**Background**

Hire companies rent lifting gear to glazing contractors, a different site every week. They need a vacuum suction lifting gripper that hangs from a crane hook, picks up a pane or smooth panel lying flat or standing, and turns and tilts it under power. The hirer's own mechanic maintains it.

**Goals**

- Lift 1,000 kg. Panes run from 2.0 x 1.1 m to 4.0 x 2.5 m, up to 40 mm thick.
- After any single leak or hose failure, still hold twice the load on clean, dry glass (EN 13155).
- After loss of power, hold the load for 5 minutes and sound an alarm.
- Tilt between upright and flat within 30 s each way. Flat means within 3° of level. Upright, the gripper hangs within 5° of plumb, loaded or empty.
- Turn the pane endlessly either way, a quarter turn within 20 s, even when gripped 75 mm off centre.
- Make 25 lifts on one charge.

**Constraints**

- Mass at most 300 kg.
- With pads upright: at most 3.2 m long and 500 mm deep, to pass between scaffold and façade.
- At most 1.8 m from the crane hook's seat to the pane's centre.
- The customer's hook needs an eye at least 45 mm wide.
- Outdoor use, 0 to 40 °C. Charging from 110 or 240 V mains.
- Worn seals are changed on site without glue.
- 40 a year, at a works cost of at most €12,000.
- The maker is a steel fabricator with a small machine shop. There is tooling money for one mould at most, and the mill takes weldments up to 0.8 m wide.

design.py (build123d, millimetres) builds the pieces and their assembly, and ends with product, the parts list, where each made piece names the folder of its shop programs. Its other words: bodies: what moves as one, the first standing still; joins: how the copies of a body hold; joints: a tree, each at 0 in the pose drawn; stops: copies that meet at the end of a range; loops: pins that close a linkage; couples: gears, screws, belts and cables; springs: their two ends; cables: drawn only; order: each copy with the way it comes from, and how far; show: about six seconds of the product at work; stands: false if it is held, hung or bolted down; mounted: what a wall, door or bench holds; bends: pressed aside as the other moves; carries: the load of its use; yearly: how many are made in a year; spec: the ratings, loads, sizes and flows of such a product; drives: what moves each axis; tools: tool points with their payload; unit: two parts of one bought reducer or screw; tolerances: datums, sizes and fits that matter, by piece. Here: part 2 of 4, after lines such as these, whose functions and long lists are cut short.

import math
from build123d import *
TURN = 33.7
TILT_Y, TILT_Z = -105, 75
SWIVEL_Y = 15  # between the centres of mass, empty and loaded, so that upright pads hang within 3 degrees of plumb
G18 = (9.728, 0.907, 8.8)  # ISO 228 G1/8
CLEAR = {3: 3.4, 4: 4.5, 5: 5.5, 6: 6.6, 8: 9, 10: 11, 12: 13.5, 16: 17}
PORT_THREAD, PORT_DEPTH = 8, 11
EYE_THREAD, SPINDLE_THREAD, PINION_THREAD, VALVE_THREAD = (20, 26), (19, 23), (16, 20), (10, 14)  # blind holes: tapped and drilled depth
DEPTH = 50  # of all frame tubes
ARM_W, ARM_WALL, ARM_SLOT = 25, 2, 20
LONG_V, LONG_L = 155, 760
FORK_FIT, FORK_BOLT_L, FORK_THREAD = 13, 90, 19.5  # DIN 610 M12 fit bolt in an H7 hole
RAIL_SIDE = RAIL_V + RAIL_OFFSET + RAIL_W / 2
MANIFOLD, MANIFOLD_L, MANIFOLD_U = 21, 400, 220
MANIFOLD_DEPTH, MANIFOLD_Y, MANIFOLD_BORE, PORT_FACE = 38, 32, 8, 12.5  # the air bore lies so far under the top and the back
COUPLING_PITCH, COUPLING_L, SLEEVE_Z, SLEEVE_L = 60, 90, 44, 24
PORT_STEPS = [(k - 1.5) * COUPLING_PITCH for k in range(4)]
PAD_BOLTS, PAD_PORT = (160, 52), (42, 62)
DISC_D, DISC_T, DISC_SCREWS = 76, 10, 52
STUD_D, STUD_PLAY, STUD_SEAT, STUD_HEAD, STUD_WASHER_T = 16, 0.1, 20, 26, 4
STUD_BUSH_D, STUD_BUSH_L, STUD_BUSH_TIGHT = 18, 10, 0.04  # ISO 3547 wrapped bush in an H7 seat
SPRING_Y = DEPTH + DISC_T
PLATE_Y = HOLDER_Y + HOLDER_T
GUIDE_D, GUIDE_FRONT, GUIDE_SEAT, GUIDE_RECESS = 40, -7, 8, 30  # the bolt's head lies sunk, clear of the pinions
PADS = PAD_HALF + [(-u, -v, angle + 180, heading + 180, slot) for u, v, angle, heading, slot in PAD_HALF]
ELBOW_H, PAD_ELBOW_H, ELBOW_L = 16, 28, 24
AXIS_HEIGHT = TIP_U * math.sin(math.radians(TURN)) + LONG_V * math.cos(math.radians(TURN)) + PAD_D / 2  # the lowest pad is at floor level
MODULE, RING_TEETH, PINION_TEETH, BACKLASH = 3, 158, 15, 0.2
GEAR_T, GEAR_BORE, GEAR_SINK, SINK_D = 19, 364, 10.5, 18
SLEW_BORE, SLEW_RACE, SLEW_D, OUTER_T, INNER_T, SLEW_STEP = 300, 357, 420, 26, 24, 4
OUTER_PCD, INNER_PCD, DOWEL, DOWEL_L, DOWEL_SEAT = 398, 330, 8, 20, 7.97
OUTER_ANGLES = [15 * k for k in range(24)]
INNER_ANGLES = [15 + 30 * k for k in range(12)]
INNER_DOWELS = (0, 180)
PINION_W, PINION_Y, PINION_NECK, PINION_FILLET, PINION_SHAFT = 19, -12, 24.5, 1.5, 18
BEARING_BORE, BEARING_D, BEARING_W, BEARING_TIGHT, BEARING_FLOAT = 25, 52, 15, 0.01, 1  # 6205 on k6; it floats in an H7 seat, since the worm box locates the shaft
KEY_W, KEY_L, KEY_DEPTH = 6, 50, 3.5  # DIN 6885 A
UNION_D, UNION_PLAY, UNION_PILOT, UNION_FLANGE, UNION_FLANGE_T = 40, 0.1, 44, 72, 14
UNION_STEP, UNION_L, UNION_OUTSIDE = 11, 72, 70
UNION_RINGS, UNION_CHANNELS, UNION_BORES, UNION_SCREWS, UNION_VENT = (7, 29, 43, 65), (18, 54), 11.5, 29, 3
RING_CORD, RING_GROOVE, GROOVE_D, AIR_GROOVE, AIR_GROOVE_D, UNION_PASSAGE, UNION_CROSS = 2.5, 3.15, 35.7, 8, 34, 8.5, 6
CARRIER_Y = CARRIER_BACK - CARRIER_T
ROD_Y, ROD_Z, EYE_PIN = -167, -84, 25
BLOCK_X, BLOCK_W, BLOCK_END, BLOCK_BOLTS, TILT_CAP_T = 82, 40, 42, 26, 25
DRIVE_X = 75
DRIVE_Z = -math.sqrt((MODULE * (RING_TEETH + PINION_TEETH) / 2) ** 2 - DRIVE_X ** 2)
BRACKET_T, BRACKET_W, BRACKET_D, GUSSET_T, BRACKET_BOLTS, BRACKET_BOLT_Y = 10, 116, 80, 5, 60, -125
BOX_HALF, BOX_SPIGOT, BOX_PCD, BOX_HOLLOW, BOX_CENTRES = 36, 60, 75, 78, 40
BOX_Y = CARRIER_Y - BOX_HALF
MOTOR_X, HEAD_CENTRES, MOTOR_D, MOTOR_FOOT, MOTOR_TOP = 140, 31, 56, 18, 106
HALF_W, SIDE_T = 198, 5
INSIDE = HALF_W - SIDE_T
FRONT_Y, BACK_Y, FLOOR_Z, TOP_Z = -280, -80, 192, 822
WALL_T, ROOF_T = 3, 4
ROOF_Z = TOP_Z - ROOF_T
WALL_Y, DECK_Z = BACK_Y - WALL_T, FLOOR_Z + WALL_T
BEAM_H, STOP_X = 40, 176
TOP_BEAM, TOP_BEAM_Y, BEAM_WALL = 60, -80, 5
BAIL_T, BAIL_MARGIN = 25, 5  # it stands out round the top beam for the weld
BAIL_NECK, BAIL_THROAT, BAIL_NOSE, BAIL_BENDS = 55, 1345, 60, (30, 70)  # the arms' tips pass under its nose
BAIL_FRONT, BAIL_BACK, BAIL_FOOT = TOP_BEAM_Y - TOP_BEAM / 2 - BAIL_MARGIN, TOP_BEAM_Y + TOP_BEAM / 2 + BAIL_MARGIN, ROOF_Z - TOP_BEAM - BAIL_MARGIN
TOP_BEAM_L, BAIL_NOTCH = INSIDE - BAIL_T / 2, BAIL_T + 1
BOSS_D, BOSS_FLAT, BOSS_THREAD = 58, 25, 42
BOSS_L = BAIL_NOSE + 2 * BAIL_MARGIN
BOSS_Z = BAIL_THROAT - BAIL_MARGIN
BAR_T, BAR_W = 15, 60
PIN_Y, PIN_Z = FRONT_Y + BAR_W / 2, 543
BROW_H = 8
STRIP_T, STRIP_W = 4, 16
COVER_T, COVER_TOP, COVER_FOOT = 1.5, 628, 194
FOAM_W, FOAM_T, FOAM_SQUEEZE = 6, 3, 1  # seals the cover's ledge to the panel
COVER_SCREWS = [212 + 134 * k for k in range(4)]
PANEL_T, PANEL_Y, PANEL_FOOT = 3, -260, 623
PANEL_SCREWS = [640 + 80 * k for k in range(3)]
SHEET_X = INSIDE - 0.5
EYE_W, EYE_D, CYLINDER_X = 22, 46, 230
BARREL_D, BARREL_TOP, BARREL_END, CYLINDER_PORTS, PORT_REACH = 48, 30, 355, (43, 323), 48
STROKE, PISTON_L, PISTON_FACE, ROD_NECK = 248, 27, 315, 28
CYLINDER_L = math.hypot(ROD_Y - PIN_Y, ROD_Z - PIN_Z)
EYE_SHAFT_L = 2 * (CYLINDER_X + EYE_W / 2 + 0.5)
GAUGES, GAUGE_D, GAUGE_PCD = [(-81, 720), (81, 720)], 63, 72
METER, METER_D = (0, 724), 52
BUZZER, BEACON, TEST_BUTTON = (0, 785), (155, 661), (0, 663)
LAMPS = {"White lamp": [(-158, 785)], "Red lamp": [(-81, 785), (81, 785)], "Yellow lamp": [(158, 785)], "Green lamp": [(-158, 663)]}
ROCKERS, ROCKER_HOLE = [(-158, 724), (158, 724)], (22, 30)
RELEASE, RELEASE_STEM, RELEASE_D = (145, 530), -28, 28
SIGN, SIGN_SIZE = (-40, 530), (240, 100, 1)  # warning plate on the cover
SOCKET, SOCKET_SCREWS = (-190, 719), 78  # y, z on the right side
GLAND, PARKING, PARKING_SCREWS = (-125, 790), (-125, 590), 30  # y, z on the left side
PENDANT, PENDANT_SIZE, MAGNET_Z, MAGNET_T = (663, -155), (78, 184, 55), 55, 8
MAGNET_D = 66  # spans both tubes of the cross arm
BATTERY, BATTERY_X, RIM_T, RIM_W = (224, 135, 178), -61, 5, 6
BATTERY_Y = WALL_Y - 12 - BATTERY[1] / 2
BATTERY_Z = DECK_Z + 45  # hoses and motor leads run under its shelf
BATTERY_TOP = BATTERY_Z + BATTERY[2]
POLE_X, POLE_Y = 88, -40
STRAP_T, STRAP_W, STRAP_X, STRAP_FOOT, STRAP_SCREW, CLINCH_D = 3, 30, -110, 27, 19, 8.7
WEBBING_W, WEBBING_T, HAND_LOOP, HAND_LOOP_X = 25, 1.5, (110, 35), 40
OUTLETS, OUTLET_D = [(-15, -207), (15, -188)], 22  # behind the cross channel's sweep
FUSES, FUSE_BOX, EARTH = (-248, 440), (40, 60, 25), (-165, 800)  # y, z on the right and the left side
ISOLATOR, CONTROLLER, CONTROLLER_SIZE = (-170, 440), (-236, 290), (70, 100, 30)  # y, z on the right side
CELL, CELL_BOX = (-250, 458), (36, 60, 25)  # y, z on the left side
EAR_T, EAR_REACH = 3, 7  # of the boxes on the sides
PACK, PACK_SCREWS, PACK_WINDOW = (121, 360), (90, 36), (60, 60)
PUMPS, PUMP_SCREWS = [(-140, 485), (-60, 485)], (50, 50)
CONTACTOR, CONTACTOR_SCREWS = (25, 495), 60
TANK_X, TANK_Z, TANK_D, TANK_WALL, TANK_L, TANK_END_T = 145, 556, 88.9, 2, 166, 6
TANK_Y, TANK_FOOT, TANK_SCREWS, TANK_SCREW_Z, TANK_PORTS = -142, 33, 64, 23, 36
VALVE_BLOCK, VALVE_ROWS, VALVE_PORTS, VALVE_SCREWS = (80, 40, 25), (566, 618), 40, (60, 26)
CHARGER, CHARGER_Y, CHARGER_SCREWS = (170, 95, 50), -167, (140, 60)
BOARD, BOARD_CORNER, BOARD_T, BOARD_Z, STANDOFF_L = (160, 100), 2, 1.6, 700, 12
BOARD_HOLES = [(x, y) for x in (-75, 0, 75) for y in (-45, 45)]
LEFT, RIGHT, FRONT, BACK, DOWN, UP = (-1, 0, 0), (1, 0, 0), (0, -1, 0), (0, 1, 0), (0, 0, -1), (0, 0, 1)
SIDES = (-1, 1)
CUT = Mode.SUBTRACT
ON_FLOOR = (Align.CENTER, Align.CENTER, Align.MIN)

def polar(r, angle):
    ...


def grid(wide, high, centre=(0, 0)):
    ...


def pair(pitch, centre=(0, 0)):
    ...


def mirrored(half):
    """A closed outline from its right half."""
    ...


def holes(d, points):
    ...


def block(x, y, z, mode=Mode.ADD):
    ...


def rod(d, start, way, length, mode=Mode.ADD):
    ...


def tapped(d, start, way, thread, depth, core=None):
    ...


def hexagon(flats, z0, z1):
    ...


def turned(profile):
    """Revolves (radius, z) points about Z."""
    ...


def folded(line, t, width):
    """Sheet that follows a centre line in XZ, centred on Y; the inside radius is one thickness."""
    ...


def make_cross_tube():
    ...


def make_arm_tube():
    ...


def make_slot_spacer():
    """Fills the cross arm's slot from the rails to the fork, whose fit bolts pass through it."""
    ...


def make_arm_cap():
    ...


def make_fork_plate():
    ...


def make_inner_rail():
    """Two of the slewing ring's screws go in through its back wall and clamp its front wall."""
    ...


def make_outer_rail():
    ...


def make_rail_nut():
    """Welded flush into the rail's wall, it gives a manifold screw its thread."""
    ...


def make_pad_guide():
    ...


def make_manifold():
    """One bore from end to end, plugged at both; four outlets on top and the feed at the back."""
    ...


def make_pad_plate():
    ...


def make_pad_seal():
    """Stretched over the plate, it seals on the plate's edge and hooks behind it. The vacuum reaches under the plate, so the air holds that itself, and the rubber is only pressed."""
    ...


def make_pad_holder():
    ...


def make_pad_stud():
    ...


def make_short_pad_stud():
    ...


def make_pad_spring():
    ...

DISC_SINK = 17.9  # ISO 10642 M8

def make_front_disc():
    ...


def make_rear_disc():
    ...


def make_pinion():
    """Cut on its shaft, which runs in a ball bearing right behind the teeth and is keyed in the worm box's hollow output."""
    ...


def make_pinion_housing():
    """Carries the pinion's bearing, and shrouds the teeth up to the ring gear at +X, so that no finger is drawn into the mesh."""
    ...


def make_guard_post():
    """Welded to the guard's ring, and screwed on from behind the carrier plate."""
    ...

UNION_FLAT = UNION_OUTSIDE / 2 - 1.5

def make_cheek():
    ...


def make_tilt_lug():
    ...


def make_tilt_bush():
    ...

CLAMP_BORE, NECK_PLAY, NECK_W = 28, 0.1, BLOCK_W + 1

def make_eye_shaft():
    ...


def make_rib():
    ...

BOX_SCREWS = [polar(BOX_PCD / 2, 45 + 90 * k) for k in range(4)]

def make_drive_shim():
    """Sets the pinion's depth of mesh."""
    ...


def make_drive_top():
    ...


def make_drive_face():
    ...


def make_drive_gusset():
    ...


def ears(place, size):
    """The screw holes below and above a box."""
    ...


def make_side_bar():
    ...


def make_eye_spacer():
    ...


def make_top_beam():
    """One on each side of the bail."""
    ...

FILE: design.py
def make_lifting_bail():
    """Rises past the arms' sweep and is cranked over them, which brings the hook nearly above the load."""
    neck, nose, top = BAIL_BACK - BAIL_NECK, SWIVEL_Y - BOSS_FLAT, BAIL_THROAT + BAIL_NOSE
    with BuildPart() as p:
        with BuildSketch() as plan:
            Polygon((BAIL_FRONT, BAIL_FOOT), (BAIL_BACK, BAIL_FOOT), (BAIL_BACK, BAIL_THROAT), (nose, BAIL_THROAT), (nose, top), (neck, top), (BAIL_FRONT, TOP_Z), align=None)
            for corner, r in zip(((BAIL_BACK, BAIL_THROAT), (neck, top)), BAIL_BENDS):
                fillet(plan.vertices().sort_by_distance((*corner, 0))[0], r)
        extrude(amount=BAIL_T)
    return p.part


def make_ring_boss():
    """Its flat is welded all round to the bail's nose."""
    with BuildPart() as p:
        Cylinder(BOSS_D / 2, BOSS_L, align=ON_FLOOR)
        chamfer(p.edges().filter_by(GeomType.CIRCLE), 1)
        block((-BOSS_D, BOSS_D), (-BOSS_D, -BOSS_FLAT), (0, BOSS_L), CUT)
        rod(21, (0, 0, BOSS_L), DOWN, BOSS_L, CUT)
        rod(24, (0, 0, BOSS_L), DOWN, BOSS_THREAD, CUT)
    return p.part


BLOCK_TOP = FLOOR_Z - BEAM_H - TILT_Z


def make_tilt_block():
    with BuildPart() as p:
        block((-BLOCK_W, 0), (-BLOCK_END, BLOCK_TOP), (-BLOCK_W / 2, BLOCK_W / 2))
        Hole(CLAMP_BORE / 2)
        for s in SIDES:
            rod(CLEAR[16], (0, s * BLOCK_BOLTS, 0), LEFT, 2 * BLOCK_W, CUT)
    return p.part


def make_tilt_cap():
    """Seats face to face on its block."""
    with BuildPart() as p:
        block((0, TILT_CAP_T), (-BLOCK_END, BLOCK_END), (-BLOCK_W / 2, BLOCK_W / 2))
        Hole(CLAMP_BORE / 2)
        rod(DOWEL_SEAT, (0, 0, 0), RIGHT, TILT_CAP_T, CUT)
        for s in SIDES:
            rod(16, (0, s * BLOCK_BOLTS, 0), RIGHT, 2 * TILT_CAP_T, CUT)
    return p.part


TANK_HOLES = [(s * TANK_X + k * TANK_SCREWS / 2, z) for s in SIDES for k in SIDES for z in (TANK_Z - TANK_SCREW_Z, TANK_Z + TANK_L + TANK_SCREW_Z)]
PUMP_HOLES = [hole for pump in PUMPS for hole in grid(*PUMP_SCREWS, pump)]
VALVE_HOLES = [(s * VALVE_SCREWS[0] / 2, z + s * VALVE_SCREWS[1] / 2) for z in VALVE_ROWS for s in SIDES]
STRAP_Y = BATTERY_Y - BATTERY[1] / 2 - WEBBING_T
STRAP_WALL_HOLE, STRAP_SHELF_HOLE = (STRAP_X, BATTERY_TOP + STRAP_SCREW), (STRAP_X, DECK_Z + STRAP_SCREW)
STANDOFF_D = 4.2
WALL_FOLD = [(BACK_Y - WALL_T / 2, ROOF_Z - TOP_BEAM), (BACK_Y - WALL_T / 2, FLOOR_Z + WALL_T / 2), (FRONT_Y, FLOOR_Z + WALL_T / 2)]


def make_back_wall():
    """Back and floor of the cabinet in one sheet; its X is the head's y and its Y the head's -x."""
    with BuildPart() as p:
        folded(WALL_FOLD, WALL_T, 2 * INSIDE)
        with BuildSketch(Plane((BACK_Y, 0, 0), x_dir=FRONT, z_dir=LEFT)):
            for d, points in ((CLEAR[8], grid(*PACK_SCREWS, PACK)), (CLEAR[5], PUMP_HOLES + VALVE_HOLES + TANK_HOLES + pair(CONTACTOR_SCREWS, CONTACTOR)), (CLINCH_D, [STRAP_WALL_HOLE]),
                              (STANDOFF_D, [(x, BOARD_Z + z) for x, z in BOARD_HOLES])):
                with Locations(*points):
                    Circle(d / 2)
            with Locations(PACK):
                RectangleRounded(*PACK_WINDOW, 6)
            with Locations((0, BAIL_FOOT)):
                Rectangle(BAIL_NOTCH, TOP_BEAM, align=(Align.CENTER, Align.MIN))
        extrude(amount=WALL_T, mode=CUT)
        with BuildSketch(Plane((0, 0, FLOOR_Z), x_dir=FRONT, z_dir=UP)):
            with Locations(*OUTLETS):
                Circle(OUTLET_D / 2)
        extrude(amount=WALL_T, mode=CUT)
    return p.part


def make_roof():
    """Seal-welded to the top beams and round the bail."""
    with BuildPart() as p:
        with BuildSketch():
            Polygon(*mirrored([(HALF_W + BAR_T, FRONT_Y), (HALF_W + BAR_T, FRONT_Y + BAR_W), (HALF_W, FRONT_Y + BAR_W + BAR_T), (HALF_W, BACK_Y)]), align=None)
            with Locations((0, BAIL_FRONT)):
                Rectangle(BAIL_NOTCH, TOP_BEAM, align=(Align.CENTER, Align.MIN), mode=CUT)
            holes(CLEAR[5], grid(*CHARGER_SCREWS, (0, CHARGER_Y)))
        extrude(amount=ROOF_T)
    return p.part


BROW_D = 12


def make_brow():
    with BuildPart() as p:
        Box(BROW_D, BROW_H, 2 * INSIDE)
    return p.part


def strip(foot, top, screws):
    with BuildPart() as p:
        with BuildSketch():
            Rectangle(STRIP_W, top - foot, align=(Align.CENTER, Align.MIN))
            holes(4, [(0, z - foot) for z in screws])
        extrude(amount=STRIP_T)
    return p.part


def make_cover_strip():
    return strip(DECK_Z, PANEL_FOOT - 1, COVER_SCREWS)


def make_panel_strip():
    return strip(PANEL_FOOT, ROOF_Z, PANEL_SCREWS)


SCREW_X = INSIDE - STRIP_W / 2
RELEASE_HOLE = (RELEASE[0], RELEASE[1] + RELEASE_STEM)
COVER_FOLD = [(FRONT_Y - COVER_T / 2, COVER_FOOT), (FRONT_Y - COVER_T / 2, COVER_TOP - COVER_T / 2), (PANEL_Y - FOAM_T + FOAM_SQUEEZE, COVER_TOP - COVER_T / 2)]


def make_cover():
    """Its X is the head's y and its Y the head's -x; the top is folded back into the seal on the panel."""
    with BuildPart() as p:
        folded(COVER_FOLD, COVER_T, 2 * SHEET_X)
        with BuildSketch(Plane((FRONT_Y, 0, 0), x_dir=FRONT, z_dir=LEFT)):
            with Locations(*[(s * SCREW_X, z) for s in SIDES for z in COVER_SCREWS]):
                Circle(CLEAR[4] / 2)
            with Locations(RELEASE_HOLE):
                Circle(16.3 / 2)
        extrude(amount=COVER_T, mode=CUT)
    return p.part


GAUGE_HOLES = [polar(GAUGE_PCD / 2, 90 + 120 * k) for k in range(3)]
LAMP_PLACES = [place for places in LAMPS.values() for place in places]


def make_panel():
    with BuildPart() as p:
        with BuildSketch():
            Polygon(*mirrored([(SHEET_X, PANEL_FOOT), (SHEET_X, ROOF_Z - BROW_H - 0.5)]), align=None)
            holes(CLEAR[4], [(s * SCREW_X, z) for s in SIDES for z in PANEL_SCREWS])
            holes(GAUGE_D + 0.5, GAUGES)
            holes(3, [(x + i, z + k) for x, z in GAUGES for i, k in GAUGE_HOLES])
            holes(METER_D + 0.5, [METER])
            holes(22.3, [BUZZER, BEACON])
            holes(16.3, LAMP_PLACES + [TEST_BUTTON])
            with Locations(*ROCKERS):
                Rectangle(*ROCKER_HOLE, mode=CUT)
        extrude(amount=PANEL_T)
    return p.part


RIM_X, RIM_Y = BATTERY[0] / 2 + 0.5, BATTERY[1] / 2 + 0.5
BATTERY_FOLD = [(STRAP_Y + WALL_T / 2, DECK_Z), (STRAP_Y + WALL_T / 2, BATTERY_Z - WALL_T / 2), (WALL_Y, BATTERY_Z - WALL_T / 2)]


def make_battery_shelf():
    """Its X is the head's y; the leg stands on the floor, and the far edge is welded to the back wall."""
    with BuildPart() as p:
        folded(BATTERY_FOLD, WALL_T, 2 * (RIM_X + RIM_W))
        rod(CLINCH_D, (STRAP_Y, BATTERY_X - STRAP_X, STRAP_SHELF_HOLE[1]), RIGHT, WALL_T, CUT)
    return p.part


def make_battery_rim():
    """Locates the battery on its shelf; the strap closes it at the front."""
    with BuildPart() as p:
        with BuildSketch():
            Polygon(*mirrored([(RIM_X, RIM_Y), (RIM_X, 20 - RIM_Y), (RIM_X + RIM_W, 20 - RIM_Y), (RIM_X + RIM_W, RIM_Y + RIM_W)]), align=None)
        extrude(amount=RIM_T)
    return p.part


STRAP_FOLD = [(STRAP_Y - STRAP_T / 2, DECK_Z + 9), (STRAP_Y - STRAP_T / 2, BATTERY_TOP + STRAP_T / 2), (WALL_Y - STRAP_T / 2, BATTERY_TOP + STRAP_T / 2), (WALL_Y - STRAP_T / 2, BATTERY_TOP + STRAP_FOOT)]


def make_battery_strap():
    """Its X is the head's y."""
    with BuildPart() as p:
        folded(STRAP_FOLD, STRAP_T, STRAP_W)
        for y, (_, z) in ((STRAP_Y, STRAP_SHELF_HOLE), (WALL_Y, STRAP_WALL_HOLE)):
            rod(CLEAR[6], (y, 0, z), LEFT, STRAP_T, CUT)
    return p.part


def make_tank_shell():
    with BuildPart() as p:
        with BuildSketch():
            Circle(TANK_D / 2)
            Circle(TANK_D / 2 - TANK_WALL, mode=CUT)
        extrude(amount=TANK_L)
    return p.part


TANK_WALL_X = WALL_Y - TANK_Y
TANK_FOLD = [(0, TANK_END_T / 2), (TANK_WALL_X - TANK_END_T / 2, TANK_END_T / 2), (TANK_WALL_X - TANK_END_T / 2, TANK_FOOT)]
TANK_FEET = [(TANK_WALL_X, s * TANK_SCREWS / 2, TANK_SCREW_Z) for s in SIDES]
TANK_MOUTHS = [(0, s * TANK_PORTS / 2, TANK_END_T) for s in SIDES]


def tank_end(mouths):
    """A round end with a foot for the back wall at +X, folded away from the shell so that the tight seam is welded all round."""
    t, r = TANK_END_T, TANK_D / 2 + 3
    with BuildPart() as p:
        folded(TANK_FOLD, t, 2 * r)
        Cylinder(r, t, arc_size=180, rotation=(0, 0, 90), align=(Align.CENTER, Align.MIN, Align.MIN))
        for foot in TANK_FEET:
            rod(5, foot, LEFT, t, CUT)
        for mouth in mouths:
            rod(G18[0], mouth, DOWN, t, CUT)
    return p.part


def make_tank_head():
    return tank_end(TANK_MOUTHS)


def make_tank_bottom():
    return tank_end([])


def make_valve_block():
    """One circuit's pad side: valve and filter on the face, vacuum switch and gauge line at the ends."""
    w, h, t = VALVE_BLOCK
    with BuildPart() as p:
        Box(w, h, t, align=ON_FLOOR)
        rod(G18[2], (-w / 2, 0, t / 2), RIGHT, w, CUT)
        for s in SIDES:
            rod(G18[0], (s * w / 2, 0, t / 2), (-s, 0, 0), PORT_THREAD, CUT)
            tapped(G18[0], (s * VALVE_PORTS / 2, 0, t), DOWN, PORT_THREAD, t / 2 + 1, G18[2])
            tapped(5, (s * VALVE_SCREWS[0] / 2, s * VALVE_SCREWS[1] / 2, 0), UP, *VALVE_THREAD)
    return p.part


def make_relay_board():
    with BuildPart() as p:
        with BuildSketch():
            RectangleRounded(*BOARD, BOARD_CORNER)
            holes(3.2, BOARD_HOLES)
        extrude(amount=BOARD_T)
    return p.part


# ================================================================ standard parts
HEX = {8: (13, 5.3), 10: (16, 6.4), 12: (18, 7.5), 16: (24, 10)}


def shank(d, length, top=0):
    turned([(0, -length), (d / 2 - 0.5, -length), (d / 2, 0.5 - length), (d / 2, top), (0, top)])


def key_socket(flats, top, depth):
    with BuildSketch(Plane.XY.offset(top)) as section:
        RegularPolygon(flats / 2, 6, major_radius=False)
    extrude(section.sketch, -depth, mode=CUT)


def make_hex_bolt(d, length):
    with BuildPart() as p:
        shank(d, length)
        hexagon(HEX[d][0], 0, HEX[d][1])
    return p.part


def make_fit_bolt():
    with BuildPart() as p:
        shank(12, FORK_BOLT_L)
        turned([(0, 0), (0, FORK_THREAD - FORK_BOLT_L), (6, FORK_THREAD - FORK_BOLT_L), (FORK_FIT / 2, FORK_THREAD - FORK_BOLT_L + 0.5), (FORK_FIT / 2, 0)])
        hexagon(HEX[12][0], 0, HEX[12][1])
    return p.part


def make_cap_screw(d, length):
    head, key = {5: (8.5, 4), 6: (10, 5), 8: (13, 6), 10: (16, 8)}[d]
    with BuildPart() as p:
        shank(d, length)
        rod(head, (0, 0, 0), UP, d)
        key_socket(key, d, 0.55 * d)
    return p.part


def make_button_screw(d, length):
    head, high, key = {3: (5.7, 1.65, 2), 4: (7.6, 2.2, 2.5), 5: (9.5, 2.75, 3), 6: (10.5, 3.3, 4), 8: (14, 4.4, 5)}[d]
    with BuildPart() as p:
        shank(d, length)
        turned([(0, 0), (head / 2, 0), (head / 2, 0.2 * high), (0.42 * head, 0.65 * high), (0.27 * head, high), (0, high)])
        key_socket(key, high, 0.6 * high)
    return p.part


def make_disc_screw():
    with BuildPart() as p:
        shank(8, DEPTH + 2 * DISC_T, -1)
        turned([(0, 0), (0, 4 - DISC_SINK / 2), (4, 4 - DISC_SINK / 2), (DISC_SINK / 2, 0)])
        key_socket(5, 0, 3)
    return p.part


def make_lock_nut():
    with BuildPart() as p:
        hexagon(18, 0, 10.8)
        rod(16.9, (0, 0, 10.8), UP, 3.6)
        Hole(6)
    return p.part


def make_clinch_nut():
    with BuildPart() as p:
        rod(11, (0, 0, 0), UP, 4)
        rod(CLINCH_D, (0, 0, 0), DOWN, 0.9)
        Hole(3)
    return p.part


def make_ring(bore, outside, high):
    with BuildPart() as p:
        Cylinder(outside / 2, high, align=ON_FLOOR)
        Hole(bore / 2)
    return p.part


def make_dowel():
    with BuildPart() as p:
        Cylinder(DOWEL / 2, DOWEL_L, align=ON_FLOOR)
        chamfer(p.edges().filter_by(GeomType.CIRCLE), 0.8)
    return p.part


def make_grease_nipple():
    with BuildPart() as p:
        rod(6, (0, 0, 0), DOWN, 5)
        hexagon(7, 0, 3)
        Hole(1)
    return p.part


def make_key():
    with BuildPart() as p:
        with BuildSketch():
            SlotOverall(KEY_L, KEY_W)
        extrude(amount=KEY_W)
    return p.part


def make_o_ring():
    with BuildPart() as p:
        Torus((GROOVE_D + RING_CORD) / 2, RING_CORD / 2)
    return p.part


def make_panel_nut(d, outside, high=5):
    with BuildPart() as p:
        hexagon(outside, 0, high) if d < 40 else Cylinder(outside / 2, high, align=ON_FLOOR)
        Hole(d / 2)
    return p.part


GLAND_TAIL = (0, 32, 14)


def make_gland():
    with BuildPart() as p:
        rod(16, (0, 0, -8), UP, 30)
        hexagon(19, 0, 3.5)
        rod(19, GLAND_TAIL, FRONT, GLAND_TAIL[1])
        rod(7.2, (0, 0, -8), UP, 25, CUT)
        rod(7.2, GLAND_TAIL, FRONT, GLAND_TAIL[1], CUT)
    return p.part


def make_grommet(d, t):
    r, lip = d / 2, 0.6 * d
    with BuildPart() as p:
        turned([(r - 1.5, -2), (lip, -2), (lip, 0), (r, 0), (r, t), (lip, t), (lip, t + 2), (r - 1.5, t + 2)])
    return p.part


def make_cover_seal():
    with BuildPart() as p:
        Box(2 * SHEET_X, FOAM_W, FOAM_T, align=ON_FLOOR)
    return p.part


def make_warning_plate():
    with BuildPart() as p:
        with BuildSketch():
            RectangleRounded(SIGN_SIZE[0], SIGN_SIZE[1], 5)
        extrude(amount=SIGN_SIZE[2])
    return p.part


def make_pull_strap():
    """Webbing round the battery, with a loop for the hand at the front."""
    with BuildPart() as p:
        with BuildSketch():
            for grow, mode in ((WEBBING_T, Mode.ADD), (0, CUT)):
                RectangleRounded(BATTERY[0] + 2 * grow, BATTERY[1] + 2 * grow, 4 + grow, mode=mode)
                with Locations((HAND_LOOP_X, -(BATTERY[1] + HAND_LOOP[1]) / 2 - WEBBING_T)):
                    RectangleRounded(HAND_LOOP[0] + 2 * grow, HAND_LOOP[1] + 2 * grow, 12 + grow, mode=mode)
        extrude(amount=WEBBING_W / 2, both=True)
    return p.part


HOSE_D, HOSE_Y = 10, 38


def make_cable_tie():
    """Round one arm tube and the hose beside it."""
    hose = ((ARM_W + HOSE_D) / 2 + 0.5, HOSE_Y - DEPTH / 2)
    with BuildPart() as p:
        with BuildSketch():
            for grow, mode in ((1.2, Mode.ADD), (0, CUT)):
                RectangleRounded(ARM_W + 2 * grow, DEPTH + 2 * grow, 2 * ARM_WALL + grow, mode=mode)
                with Locations((hose[0] - 4, hose[1])):
                    SlotCenterToCenter(8, HOSE_D + 1 + 2 * grow, mode=mode)
        extrude(amount=2.4, both=True)
    return p.part


# ================================================================ bought units
def nipple(length=6, flats=14, high=5):
    """G1/8 male thread below z = 0, and its hexagon."""
    rod(G18[0], (0, 0, 0), DOWN, length)
    hexagon(flats, 0, high)


def make_elbow(hose=HOSE_D, both=False, high=ELBOW_H):
    """Swivel push-in elbow or tee, its mouth toward +X."""
    with BuildPart() as p:
        nipple()
        rod(13, (0, 0, 5), UP, high - 5)
        back = ELBOW_L if both else 7
        rod(hose + 6, (-back, 0, high), RIGHT, back + ELBOW_L)
        rod(6.5, (0, 0, -6), UP, high + 6, CUT)
        rod(6.4, (ELBOW_L, 0, high), LEFT, ELBOW_L + (back if both else 4), CUT)
        for s in SIDES if both else (1,):
            rod(hose + 0.2, (s * ELBOW_L, 0, high), (-s, 0, 0), 12, CUT)
    return p.part


STRAIGHT_L = 22


def make_straight_fitting():
    with BuildPart() as p:
        nipple()
        rod(16, (0, 0, 5), UP, STRAIGHT_L - 5)
        Hole(3.25)
        rod(HOSE_D + 0.2, (0, 0, STRAIGHT_L), DOWN, 12, CUT)
    return p.part


def make_blanking_plug():
    with BuildPart() as p:
        nipple()
    return p.part


def make_coupling():
    with BuildPart() as p:
        nipple(flats=17, high=8)
        top = SLEEVE_Z + SLEEVE_L
        turned([(0, 8), (8, 8), (8, top), (4.5, top), (4.5, top + 5), (6.5, top + 5), (6.5, COUPLING_L), (0, COUPLING_L)])
        Hole(3.25)
        rod(HOSE_D + 0.2, (0, 0, COUPLING_L), DOWN, 12, CUT)
    return p.part


def make_coupling_sleeve():
    with BuildPart() as p:
        turned([(r, SLEEVE_Z + z) for r, z in ((8, 0), (10, 0), (11.5, 2), (11.5, 7), (10.5, 9), (10.5, 15), (11.5, 17), (11.5, 22), (10, SLEEVE_L), (8, SLEEVE_L))])
    return p.part


def make_slewing_outer_ring():
    bore, r = SLEW_RACE / 2 + 0.2, SLEW_D / 2
    with BuildPart() as p:
        turned([(bore, -3), (GEAR_BORE / 2 - 0.55, -3), (GEAR_BORE / 2 - 0.05, -2.5), (GEAR_BORE / 2 - 0.05, 0), (r, 0), (r, OUTER_T), (bore, OUTER_T), (bore, 22), (bore + 5, 17), (bore, 12)])
        with Locations(*[polar(OUTER_PCD / 2, a) for a in OUTER_ANGLES]):
            Hole(5)
    return p.part


INNER_SINK = 10.5


def make_slewing_inner_ring():
    r, race = SLEW_RACE / 2, 17 - (OUTER_T + SLEW_STEP - INNER_T)
    with BuildPart() as p:
        turned([(SLEW_BORE / 2, 0), (r, 0), (r, race - 5), (r + 5, race), (r, race + 5), (r, INNER_T), (SLEW_BORE / 2, INNER_T)])
        for a in INNER_ANGLES:
            rod(CLEAR[10], (*polar(INNER_PCD / 2, a), 0), UP, INNER_T, CUT)
            rod(17.5, (*polar(INNER_PCD / 2, a), 0), UP, INNER_SINK, CUT)
        for a in INNER_DOWELS:
            rod(DOWEL, (*polar(INNER_PCD / 2, a), 0), UP, INNER_T, CUT)
    return p.part


BALL_ROW = [(17, 0), (17, BEARING_W / 2 - 4), (21, BEARING_W / 2), (17, BEARING_W / 2 + 4), (17, BEARING_W)]


def make_bearing_inner():
    with BuildPart() as p:
        turned([(BEARING_BORE / 2, 0), *BALL_ROW, (BEARING_BORE / 2, BEARING_W)])
    return p.part


def make_bearing_outer():
    with BuildPart() as p:
        turned([(BEARING_D / 2, 0), (BEARING_D / 2, BEARING_W), *[(r + 0.1, z) for r, z in reversed(BALL_ROW)]])
    return p.part


def worm_box(hand):
    """Worm box, input bell and the motor's worm head; the output runs along Z, the motor stands on the side of hand."""
    worm, head = -BOX_CENTRES, (MOTOR_X, -BOX_CENTRES, 0)
    with BuildPart() as p:
        with BuildSketch() as plan:
            Polygon(*mirrored([(50, -66), (50, -14), (46, -10), (46, 24), (24, 48)]), align=None)
            fillet(plan.vertices(), 4)
        extrude(amount=BOX_HALF - 5, both=True)
        for s in SIDES:
            block((-36, 36), (-67, -30), sorted((s * (BOX_HALF - 11), s * BOX_HALF)), CUT)
        for x in (-18, 0, 18):
            block((x - 1.5, x + 1.5), (-66, -30), (5 - BOX_HALF, BOX_HALF - 5))
        Cylinder(43.5, 2 * BOX_HALF)
        with BuildSketch(Plane.XY.offset(BOX_HALF)):
            Circle(41)
            Circle(33, mode=CUT)
            with PolarLocations(BOX_PCD / 2, 4):
                Rectangle(12, 3, mode=CUT)
            holes(12, BOX_SCREWS)
        extrude(amount=-4, mode=CUT)
        Cylinder(BOX_SPIGOT / 2 - 0.03, 2 * BOX_HALF + 5)
        for d, x0, x1 in ((46, 50, 64), (68, 64, 72), (60, 72, 110), (50, 110, 118), (66, 118, 160), (44, 160, 165)):
            rod(d, (x0, worm, 0), RIGHT, x1 - x0)
        for y, z in [polar(28.5, 45 + 90 * k) for k in range(4)]:
            rod(8.5, (64, worm + y, z), LEFT, 5)
            rod(7, (160, worm + y, z), RIGHT, 3)
        rod(36, (MOTOR_X, worm - 30, HEAD_CENTRES), BACK, MOTOR_FOOT - worm + 30)
        rod(MOTOR_D + 6, (MOTOR_X, MOTOR_FOOT, HEAD_CENTRES), FRONT, 10)
        Cylinder(32, 26, mode=CUT)
        Hole(15.1)
        rod(42, (0, 0, BOX_HALF + 2.5), DOWN, 7, CUT)
        rod(14.2, (-44, worm, 0), RIGHT, 203, CUT)
        rod(23, (-26, worm, 0), RIGHT, 52, CUT)
        rod(50, (MOTOR_X - 9, worm, 0), RIGHT, 18, CUT)
        rod(14.2, (MOTOR_X, worm - 24, HEAD_CENTRES), BACK, 100, CUT)
        for x, y in BOX_SCREWS:
            rod(6, (x, y, -BOX_HALF), UP, 14, CUT)
            rod(6, (x, y, BOX_HALF), DOWN, 14, CUT)
        if hand < 0:
            mirror(about=Plane.YZ, mode=Mode.REPLACE)
    return p.part


def make_left_worm_box():
    return worm_box(-1)


def make_right_worm_box():
    return worm_box(1)


def make_worm_wheel():
    with BuildPart() as p:
        Cylinder(15, BOX_HOLLOW)
        Cylinder(29.5, 24)
        Hole(PINION_SHAFT / 2)
        with Locations((0, 0, -BOX_HOLLOW / 2)):
            Cone(PINION_SHAFT / 2 + 1.5, PINION_SHAFT / 2, 1.5, align=ON_FLOOR, mode=CUT)
        block((0, PINION_SHAFT / 2 + 2.8), (-KEY_W / 2, KEY_W / 2), (-BOX_HOLLOW, BOX_HOLLOW), CUT)
    return p.part


def make_worm_shaft():
    with BuildPart() as p:
        rod(14, (0, 0, -43.8), UP, 202.6)
        Cylinder(10, 48)
        rod(46, (0, 0, MOTOR_X - 7), UP, 14)
    return p.part


MOTOR_L = MOTOR_TOP - MOTOR_FOOT
MOTOR_LEAD = MOTOR_L - 9


def make_motor_stator():
    r = MOTOR_D / 2
    with BuildPart() as p:
        turned([(19.5, 0), (r + 1, 0), (r + 1, 8), (r, 8), (r, MOTOR_L - 18), (r + 1, MOTOR_L - 18), (r + 1, MOTOR_L - 3), (r - 2, MOTOR_L), (9, MOTOR_L), (8, MOTOR_L + 5), (0, MOTOR_L + 5),
                (0, MOTOR_L - 2), (4.1, MOTOR_L - 2), (4.1, MOTOR_L - 14), (19.5, MOTOR_L - 14)])
        rod(13, (r - 3, 0, MOTOR_LEAD), RIGHT, 12)
        for x, y in grid(30, 30):
            rod(6, (x, y, MOTOR_L), UP, 2)
    return p.part


def make_motor_rotor():
    low = -BOX_CENTRES - 23.8 - MOTOR_FOOT
    with BuildPart() as p:
        turned([(0, low), (7, low), (7, 4), (19, 4), (19, 58), (11, 58), (11, 72), (4, 72), (4, MOTOR_L - 2.2), (0, MOTOR_L - 2.2)])
    return p.part


BORE_TOP = PISTON_FACE - STROKE - PISTON_L - 0.2


def make_cylinder_barrel():
    """Hangs from its eye toward -Z, ports toward +X."""
    r = BARREL_D / 2
    with BuildPart() as p:
        turned([(0, -BARREL_TOP), (r - 2, -BARREL_TOP), (r, -BARREL_TOP - 2), (r, 1 - BARREL_END), (r - 1, -BARREL_END), (10.05, -BARREL_END), (10.05, -PISTON_FACE - 15), (14, -PISTON_FACE - 15),
                (14, -PISTON_FACE - 0.2), (20, -PISTON_FACE - 0.2), (20, -BORE_TOP), (0, -BORE_TOP)])
        rod(EYE_D, (-EYE_W / 2, 0, 0), RIGHT, EYE_W)
        block((-8, 8), (-16, 16), (-BARREL_TOP, -14))
        rod(EYE_PIN, (-EYE_W, 0, 0), RIGHT, 2 * EYE_W, CUT)
        for z in CYLINDER_PORTS:
            rod(17, (21, 0, -z), RIGHT, PORT_REACH - 29)
            rod(6, (12, 0, -z), RIGHT, PORT_REACH, CUT)
            rod(G18[0], (PORT_REACH - 8, 0, -z), LEFT, 9, CUT)
    return p.part


def make_piston_rod():
    piston = CYLINDER_L - PISTON_FACE
    with BuildPart() as p:
        turned([(0, 14), (7, 14), (7, ROD_NECK), (10, ROD_NECK), (10, piston), (19.95, piston), (19.95, piston + PISTON_L - 5), (16, piston + PISTON_L), (0, piston + PISTON_L)])
    return p.part


def make_rod_eye():
    with BuildPart() as p:
        rod(EYE_D, (-EYE_W / 2, 0, 0), RIGHT, EYE_W)
        rod(EYE_W - 0.5, (0, 0, ROD_NECK), DOWN, 13)
        rod(14, (0, 0, ROD_NECK), DOWN, 14.5, CUT)
        rod(EYE_PIN, (-EYE_W, 0, 0), RIGHT, 2 * EYE_W, CUT)
    return p.part


BANJO_L = 48


def make_banjo():
    """Oil elbow with the hose's ferrule toward +X."""
    with BuildPart() as p:
        rod(G18[0], (0, 0, 0), DOWN, 7)
        rod(17, (0, 0, 0), UP, 16)
        hexagon(14, 16, 21)
        rod(8, (0, 0, 8), RIGHT, 20)
        rod(13, (18, 0, 8), RIGHT, BANJO_L - 18)
        rod(5, (0, 0, -7), UP, 19, CUT)
        rod(4, (0, 0, 8), RIGHT, BANJO_L, CUT)
    return p.part


def make_swivel_base():
    with BuildPart() as p:
        turned([(0, -36), (11, -36), (12, -35), (12, 0), (26, 0), (26, 6), (14, 6), (14, 26), (19, 26), (19, 36), (0, 36)])
        hexagon(50, 2, 14)
    return p.part


RING_TOP, LINK_FOOT, LINK_INSIDE, LINK_BAR = 165, 42, 50, 16


def make_lifting_ring():
    """The swivel's head with its oval link."""
    with BuildPart() as p:
        turned([(14.1, 14.2), (27, 14.2), (27, 40), (20, 52), (0, 52), (0, 36.2), (19.2, 36.2), (19.2, 25.9), (14.1, 25.9)])
        with BuildSketch(Plane.YZ):
            with Locations((0, (RING_TOP + LINK_FOOT) / 2)):
                SlotOverall(RING_TOP - LINK_FOOT, LINK_INSIDE + 2 * LINK_BAR, rotation=90)
                SlotOverall(RING_TOP - LINK_FOOT - 2 * LINK_BAR, LINK_INSIDE, rotation=90, mode=CUT)
        link = extrude(amount=9, both=True, mode=Mode.PRIVATE)
        add(link.fillet(7, link.edges().filter_by(Plane.YZ)))
    return p.part


def make_battery():
    with BuildPart() as p:
        Box(*BATTERY, align=ON_FLOOR)
        fillet(p.edges(), 4)
        for s in SIDES:
            rod(18, (s * POLE_X, POLE_Y, BATTERY[2]), UP, 5)
            rod(6, (s * POLE_X, POLE_Y, BATTERY[2] + 5), DOWN, 14, CUT)
    return p.part


FUSE_BLOCK = (36, 44, 20)


def make_main_fuse():
    with BuildPart() as p:
        Box(*FUSE_BLOCK, align=ON_FLOOR)
        fillet(p.edges().filter_by(Axis.Z), 4)
        rod(6, (0, 0, 0), DOWN, 10)
    return p.part


def eared_box(size):
    """A rounded box with an ear at each end."""
    with BuildPart() as p:
        Box(*size, align=ON_FLOOR)
        fillet(p.edges().filter_by(Axis.Z), 4)
        with BuildSketch():
            SlotCenterToCenter(size[1] + 2 * EAR_REACH, 12, rotation=90)
            holes(CLEAR[4], ears((0, 0), size))
        extrude(amount=EAR_T)
    return p.part


def make_fuse_box():
    return eared_box(FUSE_BOX)


def make_motor_controller():
    return eared_box(CONTROLLER_SIZE)


def make_alarm_reserve():
    return eared_box(CELL_BOX)


PACK_PORTS, PACK_ELBOW = grid(28, 28), 19


def make_power_pack():
    """Stands on the back wall: tank below, valve block, motor above with its start solenoid; four elbows pass through the wall."""
    with BuildPart() as p:
        block((-55, 55), (-30, 30), (0, 104))
        rod(100, (0, -30, 52), FRONT, 128)
        rod(80, (0, 30, 52), BACK, 140)
        block((-22, 22), (-20, 20), (104, 144))
        rod(34, (-52, 0, 124), RIGHT, 104)
        rod(42, (0, 80, 110), BACK, 55)
        for x, y in PACK_PORTS:
            rod(14, (x, y, 0), DOWN, 27)
            rod(13, (x, y, -PACK_ELBOW), (x, 0, 0), 12)
        for x, y in grid(*PACK_SCREWS):
            rod(8, (x, y, 0), UP, 16, CUT)
    return p.part


PUMP_INLET = (0, 47, 78)


def make_vacuum_pump():
    """On its own rubber feet: crankcase, diaphragm head with inlet and silencer, motor."""
    with BuildPart() as p:
        for x, y in grid(*PUMP_SCREWS):
            rod(15, (x, y, 0), UP, 12)
            rod(5, (x, y, 0), UP, 9, CUT)
        block((-34, 34), (-34, 34), (12, 62))
        block((-30, 30), (34, 58), (10, 64))
        rod(52, (0, 0, 62), UP, 80)
        rod(14, PUMP_INLET, DOWN, 14)
        rod(8.2, PUMP_INLET, DOWN, 12, CUT)
        rod(12, (18, 47, 64), UP, 18)
    return p.part


def make_check_valve():
    with BuildPart() as p:
        nipple(flats=17, high=ELBOW_H + 9)
        rod(14, (0, 0, ELBOW_H), RIGHT, ELBOW_L)
        rod(6.5, (0, 0, -6), UP, ELBOW_H + 10, CUT)
        rod(6, (0, 0, ELBOW_H), RIGHT, ELBOW_L, CUT)
        rod(8.2, (ELBOW_L, 0, ELBOW_H), LEFT, 12, CUT)
    return p.part


VALVE_INLET, VALVE_L = (-30, 0, 26), 72


def make_vacuum_valve():
    with BuildPart() as p:
        nipple()
        block((-14, 14), (-14, 14), (5, 40))
        rod(30, (0, 0, 40), UP, VALVE_L - 40)
        rod(14, VALVE_INLET, RIGHT, 16)
        rod(6.5, (0, 0, -6), UP, 36, CUT)
        rod(6, VALVE_INLET, RIGHT, 30, CUT)
        rod(8.2, VALVE_INLET, RIGHT, 12, CUT)
    return p.part


FILTER_H = 88


def make_vacuum_filter():
    with BuildPart() as p:
        nipple()
        rod(32, (0, 0, 5), UP, FILTER_H - 17)
        rod(13, (0, 0, FILTER_H - 12), UP, 12)
        rod(16, (-7, 0, FILTER_H), RIGHT, ELBOW_L + 7)
        rod(6.5, (0, 0, -6), UP, FILTER_H + 6, CUT)
        rod(6.4, (-4, 0, FILTER_H), RIGHT, ELBOW_L, CUT)
        rod(HOSE_D + 0.2, (ELBOW_L, 0, FILTER_H), LEFT, 12, CUT)
    return p.part


SWITCH_L = 42


def make_vacuum_switch():
    with BuildPart() as p:
        nipple()
        rod(23, (0, 0, 5), UP, SWITCH_L - 5)
        rod(3, (0, 0, -6), UP, 12, CUT)
    return p.part


def case(size, screws):
    """A rounded case with M5 holes in its foot."""
    with BuildPart() as p:
        Box(*size, align=ON_FLOOR)
        fillet(p.edges().filter_by(Axis.Z), 5)
        for x, y in screws:
            rod(5, (x, y, 0), UP, 10, CUT)
    return p.part


CONTACTOR_SIZE = (80, 50, 52)


def make_contactor():
    return case(CONTACTOR_SIZE, pair(CONTACTOR_SCREWS))


def make_charger():
    return case(CHARGER, grid(*CHARGER_SCREWS))


def panel_unit(stem, behind, front):
    """A threaded stem behind the panel, and a turned front as (radius, z) points."""
    with BuildPart() as p:
        turned([(0, -behind), (stem / 2, -behind), (stem / 2, 0), *front])
    return p.part


UNIT_DEPTH = 28


def make_lamp():
    return panel_unit(16, UNIT_DEPTH, [(9.5, 0), (9.5, 2), (7.5, 3), (7, 8), (4, 11), (0, 12)])


def make_test_button():
    return panel_unit(16, UNIT_DEPTH, [(9.5, 0), (9, 3), (6, 3), (6, 7), (0, 7.5)])


def make_buzzer():
    return panel_unit(22, UNIT_DEPTH, [(19, 0), (19, 10), (16, 14), (5, 14), (5, 10), (0, 10)])


def make_beacon():
    return panel_unit(22, UNIT_DEPTH, [(30, 0), (30, 10), (27, 12), (27, 22), (26, 24), (26, 34), (24, 42), (18, 49), (9, 53), (0, 54)])


def make_meter():
    return panel_unit(METER_D, UNIT_DEPTH, [(28, 0), (28, 4), (26, 7), (22, 7), (22, 4), (0, 4)])


ISOLATOR_DEPTH = 35


def make_isolator():
    with BuildPart() as p:
        turned([(0, -ISOLATOR_DEPTH), (16, -ISOLATOR_DEPTH), (16, 0), (26, 0), (26, 6), (17, 8), (17, 14), (0, 14)])
        block((-5, 5), (-24, 24), (12, 30))
    return p.part


def make_rocker():
    """Snaps in behind the panel."""
    w, h = ROCKER_HOLE[0] / 2 - 0.05, ROCKER_HOLE[1] / 2 - 0.05
    with BuildPart() as p:
        with BuildSketch(Plane.YZ):
            Polygon(*mirrored([(h, -UNIT_DEPTH), (h, -10), (h + 0.55, -PANEL_T), (h, -PANEL_T), (h, 0)]), align=None)
        extrude(amount=w, both=True)
        block((-w - 2, w + 2), (-h - 2, h + 2), (0, 2.5))
        with BuildSketch(Plane.YZ):
            Polygon((-h + 2, 2.5), (h - 2, 2.5), (h - 2, 5), (0, 5), (-h + 2, 10), align=None)
        extrude(amount=w - 1.5, both=True)
    return p.part


def make_release_box():
    """A collar stands higher than the button, so that no knock presses it."""
    with BuildPart() as p:
        with BuildSketch():
            RectangleRounded(38, 84, 3)
        extrude(amount=4)
        rod(16, (0, RELEASE_STEM, 0), DOWN, 14)
        rod(RELEASE_D + 4, (0, 0, 0), UP, 10)
        rod(RELEASE_D, (0, 0, 1), UP, 9, CUT)
    return p.part


def make_button(d, high):
    with BuildPart() as p:
        Cylinder(d / 2, high, align=ON_FLOOR)
        fillet(p.edges().sort_by(Axis.Z)[-1], 2)
    return p.part


GAUGE_DEPTH, DIAL_R, DIAL_Z = 40, 28, 3


def make_gauge_case():
    with BuildPart() as p:
        turned([(0, -GAUGE_DEPTH), (6, -GAUGE_DEPTH), (6, -24), (GAUGE_D / 2, -24), (GAUGE_D / 2, 0), (41, 0), (41, 1.5), (32, 2), (31, 9), (DIAL_R, 10), (DIAL_R, DIAL_Z), (0, DIAL_Z)])
        for x, y in GAUGE_HOLES:
            rod(CLEAR[3], (x, y, 0), UP, 2, CUT)
            rod(6.4, (x, y, 1.2), UP, 3, CUT)
        rod(6.2, (0, 0, -GAUGE_DEPTH), UP, 12, CUT)
    return p.part

def make_gauge_dial():
    with BuildPart() as p:
        Cylinder(DIAL_R, 1, align=ON_FLOOR)
        with BuildSketch(Plane.XY.offset(1)):
            with PolarLocations(DIAL_R - 5, 11, -45, 270, endpoint=True):
                Rectangle(6, 1)
        extrude(amount=-0.4, mode=CUT)
        rod(2, (0, 0, 1), UP, 1.5)
    return p.part


def make_gauge_needle():
    with BuildPart() as p:
        with BuildSketch():
            Polygon((-7, -1.5), (22, -0.4), (22, 0.4), (-7, 1.5), align=None)
            Circle(3)
            Circle(1, mode=CUT)
        extrude(amount=1.5)
    return p.part


SOCKET_OUT, SOCKET_GLAND = 73, (0, -53, 61)


def make_pendant_socket():
    """Keyed multi-pole plug in its hood, gland downward."""
    with BuildPart() as p:
        with BuildSketch():
            RectangleRounded(44, 62, 5)
        extrude(amount=SOCKET_OUT)
        fillet(p.edges().group_by(Axis.Z)[-1], 3)
        with BuildSketch():
            RectangleRounded(44, SOCKET_SCREWS + 14, 5)
            holes(CLEAR[4], [(0, s * SOCKET_SCREWS / 2) for s in SIDES])
        extrude(amount=4)
        rod(18, SOCKET_GLAND, BACK, 22)
    return p.part


PLUG_TAIL = (0, 45, 50)


def make_mains_plug():
    """The charging lead's angled plug, in its parking socket."""
    with BuildPart() as p:
        turned([(0, 0), (22, 0), (22, 28), (18, 28), (18, 62), (14, 68), (0, 68)])
        rod(13, PLUG_TAIL, FRONT, 35)
        for x, y in pair(PARKING_SCREWS):
            rod(4, (x, y, 0), UP, 8, CUT)
    return p.part


PENDANT_BUTTONS, BUTTON_SEAT = [(28, 22), (-30, 22), (62, 14)], 8  # stop, hold-to-run, selector: height and diameter
PENDANT_GLAND = (-10, PENDANT_SIZE[1] / 2 + 24, MAGNET_T + 28)


def make_pendant():
    w, h, t = PENDANT_SIZE
    with BuildPart() as p:
        block((-w / 2, w / 2), (-h / 2, h / 2), (MAGNET_T, MAGNET_T + t))
        fillet(p.edges(), 5)
        rod(MAGNET_D, (0, MAGNET_Z, 0), UP, MAGNET_T)
        rod(20, PENDANT_GLAND, FRONT, 24)
        for y, d in PENDANT_BUTTONS:
            rod(d, (0, y, MAGNET_T + t), DOWN, BUTTON_SEAT, CUT)
    return p.part


def make_stop_button():
    with BuildPart() as p:
        turned([(0, 0), (11, 0), (11, 18), (15, 19), (15, 25), (10, 29), (0, 30)])
    return p.part


def make_selector():
    with BuildPart() as p:
        Cylinder(7, BUTTON_SEAT + 3, align=ON_FLOOR)
        Cone(2, 3, BUTTON_SEAT + 20, align=ON_FLOOR)
    return p.part


# ================================================================ places
def at(x, y, z, way=UP, across=None):
    """The piece's Z along way, and its X along across."""
    return Location(Plane((x, y, z), x_dir=across or (BACK if way[0] else RIGHT), z_dir=way))


def facing(x, y, z, angle=0):
    """Lies as the viewer sees it, and grows toward the viewer."""
    return at(x, y, z, FRONT) * Rot(0, 0, angle)


def upright(x, t, s=1, y=0, z=0):
    """A plate of thickness t, drawn in y and z, whose inner face lies at s * x."""
    return at(s * x - (t if s < 0 else 0), y, z, RIGHT)


HEAD = Pos(0, 0, AXIS_HEIGHT)
FRAME = HEAD * Rot(0, -TURN, 0)
HALVES = [FRAME * Rot(0, 180, 0), FRAME]  # the frame is the same when turned half round
FOLDED = HEAD * Rot(0, 0, 90)
LONG_ARMS = [half * Pos(0, 0, s * LONG_V) for half in HALVES for s in SIDES]
MANIFOLDS = [half * at(s * MANIFOLD_U, MANIFOLD_Y, RAIL_SIDE + MANIFOLD - PORT_FACE, LEFT, UP) for s in SIDES for half in reversed(HALVES)]  # blue, blue, black, black
PORTS = [[m * at(PORT_FACE, 0, s * step, RIGHT) for step in reversed(PORT_STEPS)] for m, s in zip(MANIFOLDS, (1, 1, -1, -1))]  # from the outer end in
PLUGGED = [m * at(0, 0, s * MANIFOLD_L / 2, (0, 0, s)) for m in MANIFOLDS for s in SIDES] + [PORTS[0][3], PORTS[3][3]]  # both ends of each, and two spare outlets
BLUE_PORTS, BLACK_PORTS = PORTS[0][:3] + PORTS[1], PORTS[2] + PORTS[3][:3]
FEEDS = [m * at(0, PORT_FACE, 0, BACK, LEFT) for m in MANIFOLDS]
PAD_PLACES = [FRAME * facing(u, PLATE_Y, v, angle) for u, v, angle, _, _ in PADS]
PAD_ELBOWS = [place * Pos(*PAD_PORT) * Rot(0, 0, heading - angle) for place, (_, _, angle, heading, _) in zip(PAD_PLACES, PADS)]
ON_ARMS = [k for k, pad in enumerate(PADS) if pad[4] is not None]
ON_PLATE = [k for k, pad in enumerate(PADS) if pad[4] is None]
CLAMPS = [FRAME * facing(PADS[k][0], 0, PADS[k][1], PADS[k][4]) for k in ON_ARMS]
STUD_ENDS = [place * Pos(0, 0, PLATE_Y + (DISC_T if k in ON_ARMS else -GUIDE_SEAT)) for k, place in enumerate(PAD_PLACES)]
STUD_BUSHES = [bush for place, end in zip(PAD_PLACES, STUD_ENDS) for bush in (place * Pos(0, 0, PLATE_Y - SPRING_Y), end * Pos(0, 0, -STUD_BUSH_L))]  # rear, front
SPINDLE = FRAME * facing(0, 0, 0)
TEES = [SPINDLE * at(s * UNION_BORES, 0, -UNION_FLANGE_T, DOWN, BACK) for s in SIDES]
UNION = HEAD * facing(0, -UNION_STEP, 0)
UNION_PORTS = [UNION * at(0, UNION_FLAT, z, BACK) for z in UNION_CHANNELS]
BOXES = [HEAD * facing(s * DRIVE_X, BOX_Y, DRIVE_Z) for s in SIDES]
MOTORS = [box * at(s * MOTOR_X, MOTOR_FOOT, HEAD_CENTRES, BACK, (-s, 0, 0)) for s, box in zip(SIDES, BOXES)]


def pinion_angle(s):
    """Turns a gap of the pinion to the ring's tooth on the line of centres."""
    line = math.degrees(math.atan2(DRIVE_Z, s * DRIVE_X))
    return line + 180 + 180 / PINION_TEETH + (line - TURN) * RING_TEETH / PINION_TEETH


PINIONS = [HEAD * facing(s * DRIVE_X, PINION_Y, DRIVE_Z, pinion_angle(s)) for s in SIDES]
HOUSINGS = [HEAD * at(s * DRIVE_X, CARRIER_Y + BRACKET_T, DRIVE_Z, BACK, (-s * DRIVE_X, 0, -DRIVE_Z)) for s in SIDES]
CYLINDER_WAY = tuple(Vector(0, PIN_Y - ROD_Y, PIN_Z - ROD_Z).normalized())
BARRELS = [HEAD * at(s * CYLINDER_X, PIN_Y, PIN_Z, CYLINDER_WAY, (s, 0, 0)) for s in SIDES]
RODS = [barrel * Pos(0, 0, -CYLINDER_L) for barrel in BARRELS]
BANJOS = [barrel * at(PORT_REACH - 8, 0, -z, RIGHT, way) for barrel in BARRELS for z, way in zip(CYLINDER_PORTS, (DOWN, UP))]
EYE_ENDS = [HEAD * at(s * EYE_SHAFT_L / 2, y, z, (s, 0, 0)) for y, z in ((PIN_Y, PIN_Z), (ROD_Y, ROD_Z)) for s in SIDES]
TILT_BOLTS = [HEAD * facing(s * BLOCK_X, TILT_Y - BLOCK_W, TILT_Z + k * BLOCK_BOLTS) for s in SIDES for k in SIDES]
SWIVEL = HEAD * Pos(0, SWIVEL_Y, BOSS_Z + BOSS_L)
TANK_TOPS = [HEAD * Pos(s * TANK_X, TANK_Y, TANK_Z + TANK_L + TANK_END_T) for s in SIDES]
CHECK_VALVES = [top * at(s * TANK_PORTS / 2, 0, 0, UP, FRONT) for s, top in zip(SIDES, TANK_TOPS)]
TANK_OUTLETS = [top * at(-s * TANK_PORTS / 2, 0, 0, UP, FRONT) for s, top in zip(SIDES, TANK_TOPS)]
VALVE_BLOCKS = [HEAD * facing(0, WALL_Y, z, angle) for z, angle in zip(VALVE_ROWS, (0, 180))]
VALVES = [b * Pos(-VALVE_PORTS / 2, 0, VALVE_BLOCK[2]) for b in VALVE_BLOCKS]
FILTERS = [b * Pos(VALVE_PORTS / 2, 0, VALVE_BLOCK[2]) * Rot(0, 0, 90 * s) for s, b in zip(SIDES, VALVE_BLOCKS)]
SWITCHES = [b * at(-VALVE_BLOCK[0] / 2, 0, VALVE_BLOCK[2] / 2, LEFT) for b in VALVE_BLOCKS]
GAUGE_ELBOWS = [b * at(VALVE_BLOCK[0] / 2, 0, VALVE_BLOCK[2] / 2, RIGHT, UP) for b in VALVE_BLOCKS]
BOARD_PLACE = HEAD * facing(0, BACK_Y - STANDOFF_L, BOARD_Z)
PENDANT_PLACE = HEAD * facing(PENDANT[0], 0, PENDANT[1])
BUTTON_PLACES = [PENDANT_PLACE * Pos(0, y, MAGNET_T + PENDANT_SIZE[2] - BUTTON_SEAT) for y, _ in PENDANT_BUTTONS]
SOCKET_PLACE = HEAD * at(HALF_W, *SOCKET, RIGHT)
PLUG_PLACE = HEAD * at(-HALF_W, *PARKING, LEFT, FRONT)
GLAND_PLACE = HEAD * at(-HALF_W, *GLAND, LEFT)


def on_panel(place, proud=0):
    return HEAD * facing(place[0], PANEL_Y - proud, place[1])


def behind(place, y):
    """For a nut or a screw that bears on a rear face."""
    return HEAD * at(place[0], y, place[1], BACK)


if __name__ == "__main__":
    cross_tube, arm_tube, slot_spacer, arm_cap, fork_plate = make_cross_tube(), make_arm_tube(), make_slot_spacer(), make_arm_cap(), make_fork_plate()
    inner_rail, outer_rail, rail_nut, pad_guide, manifold = make_inner_rail(), make_outer_rail(), make_rail_nut(), make_pad_guide(), make_manifold()
    pad_plate, pad_seal, pad_holder, pad_spring = make_pad_plate(), make_pad_seal(), make_pad_holder(), make_pad_spring()
    pad_stud, short_pad_stud, front_disc, rear_disc = make_pad_stud(), make_short_pad_stud(), make_front_disc(), make_rear_disc()
    pinion, cheek, tilt_lug, tilt_bush, rib, eye_shaft = make_pinion(), make_cheek(), make_tilt_lug(), make_tilt_bush(), make_rib(), make_eye_shaft()
    drive_shim, drive_top, drive_face, drive_gusset, pinion_housing = make_drive_shim(), make_drive_top(), make_drive_face(), make_drive_gusset(), make_pinion_housing()
    top_beam, side_bar, eye_spacer, tilt_block, tilt_cap = make_top_beam(), make_side_bar(), make_eye_spacer(), make_tilt_block(), make_tilt_cap()
    cover_strip, panel_strip, valve_block, guard_post = make_cover_strip(), make_panel_strip(), make_valve_block(), make_guard_post()
    tank_shell, tank_head, tank_bottom = make_tank_shell(), make_tank_head(), make_tank_bottom()
    hex_m8x12, hex_m8x25, hex_m10x20, hex_m10x25, hex_m12x20, hex_m12x90, hex_m16x65 = (make_hex_bolt(*size) for size in ((8, 12), (8, 25), (10, 20), (10, 25), (12, 20), (12, 90), (16, 65)))
    cap_m5x16, cap_m6x20, cap_m6x30, cap_m10x25, cap_m10x50 = (make_cap_screw(*size) for size in ((5, 16), (6, 20), (6, 30), (10, 25), (10, 50)))
    fit_bolt, stud_washer, stud_bush = make_fit_bolt(), make_ring(10.5, 28, STUD_WASHER_T), make_ring(STUD_D, STUD_BUSH_D + STUD_BUSH_TIGHT, STUD_BUSH_L)
    bearing_inner, bearing_outer = make_bearing_inner(), make_bearing_outer()
    long_m5, sealing_washer = make_button_screw(5, 12), make_ring(5.3, 10, 1)
    button_m3, short_m4, button_m4, button_m5, button_m6, button_m8 = (make_button_screw(*size) for size in ((3, 6), (4, 8), (4, 10), (5, 10), (6, 10), (8, 16)))
    thin_nut, clinch_nut, grease_nipple, washer_m10 = make_panel_nut(12, 18, 6), make_clinch_nut(), make_grease_nipple(), make_ring(10.5, 20, 2)
    disc_screw, lock_nut, dowel, key, o_ring = make_disc_screw(), make_lock_nut(), make_dowel(), make_key(), make_o_ring()
    washer_m12, washer_m16, end_washer, shaft_washer = make_ring(13, 24, 2.5), make_ring(17, 30, 3), make_ring(13.5, 44, 4), make_ring(8.4, 23, 4)
    standoff, box_seal, gauge_glass = make_ring(3, STANDOFF_D, STANDOFF_L), make_ring(29, 42, 6), make_button(2 * DIAL_R, 2.5)
    nut_m16, nut_m22 = make_panel_nut(16, 20), make_panel_nut(22, 27)
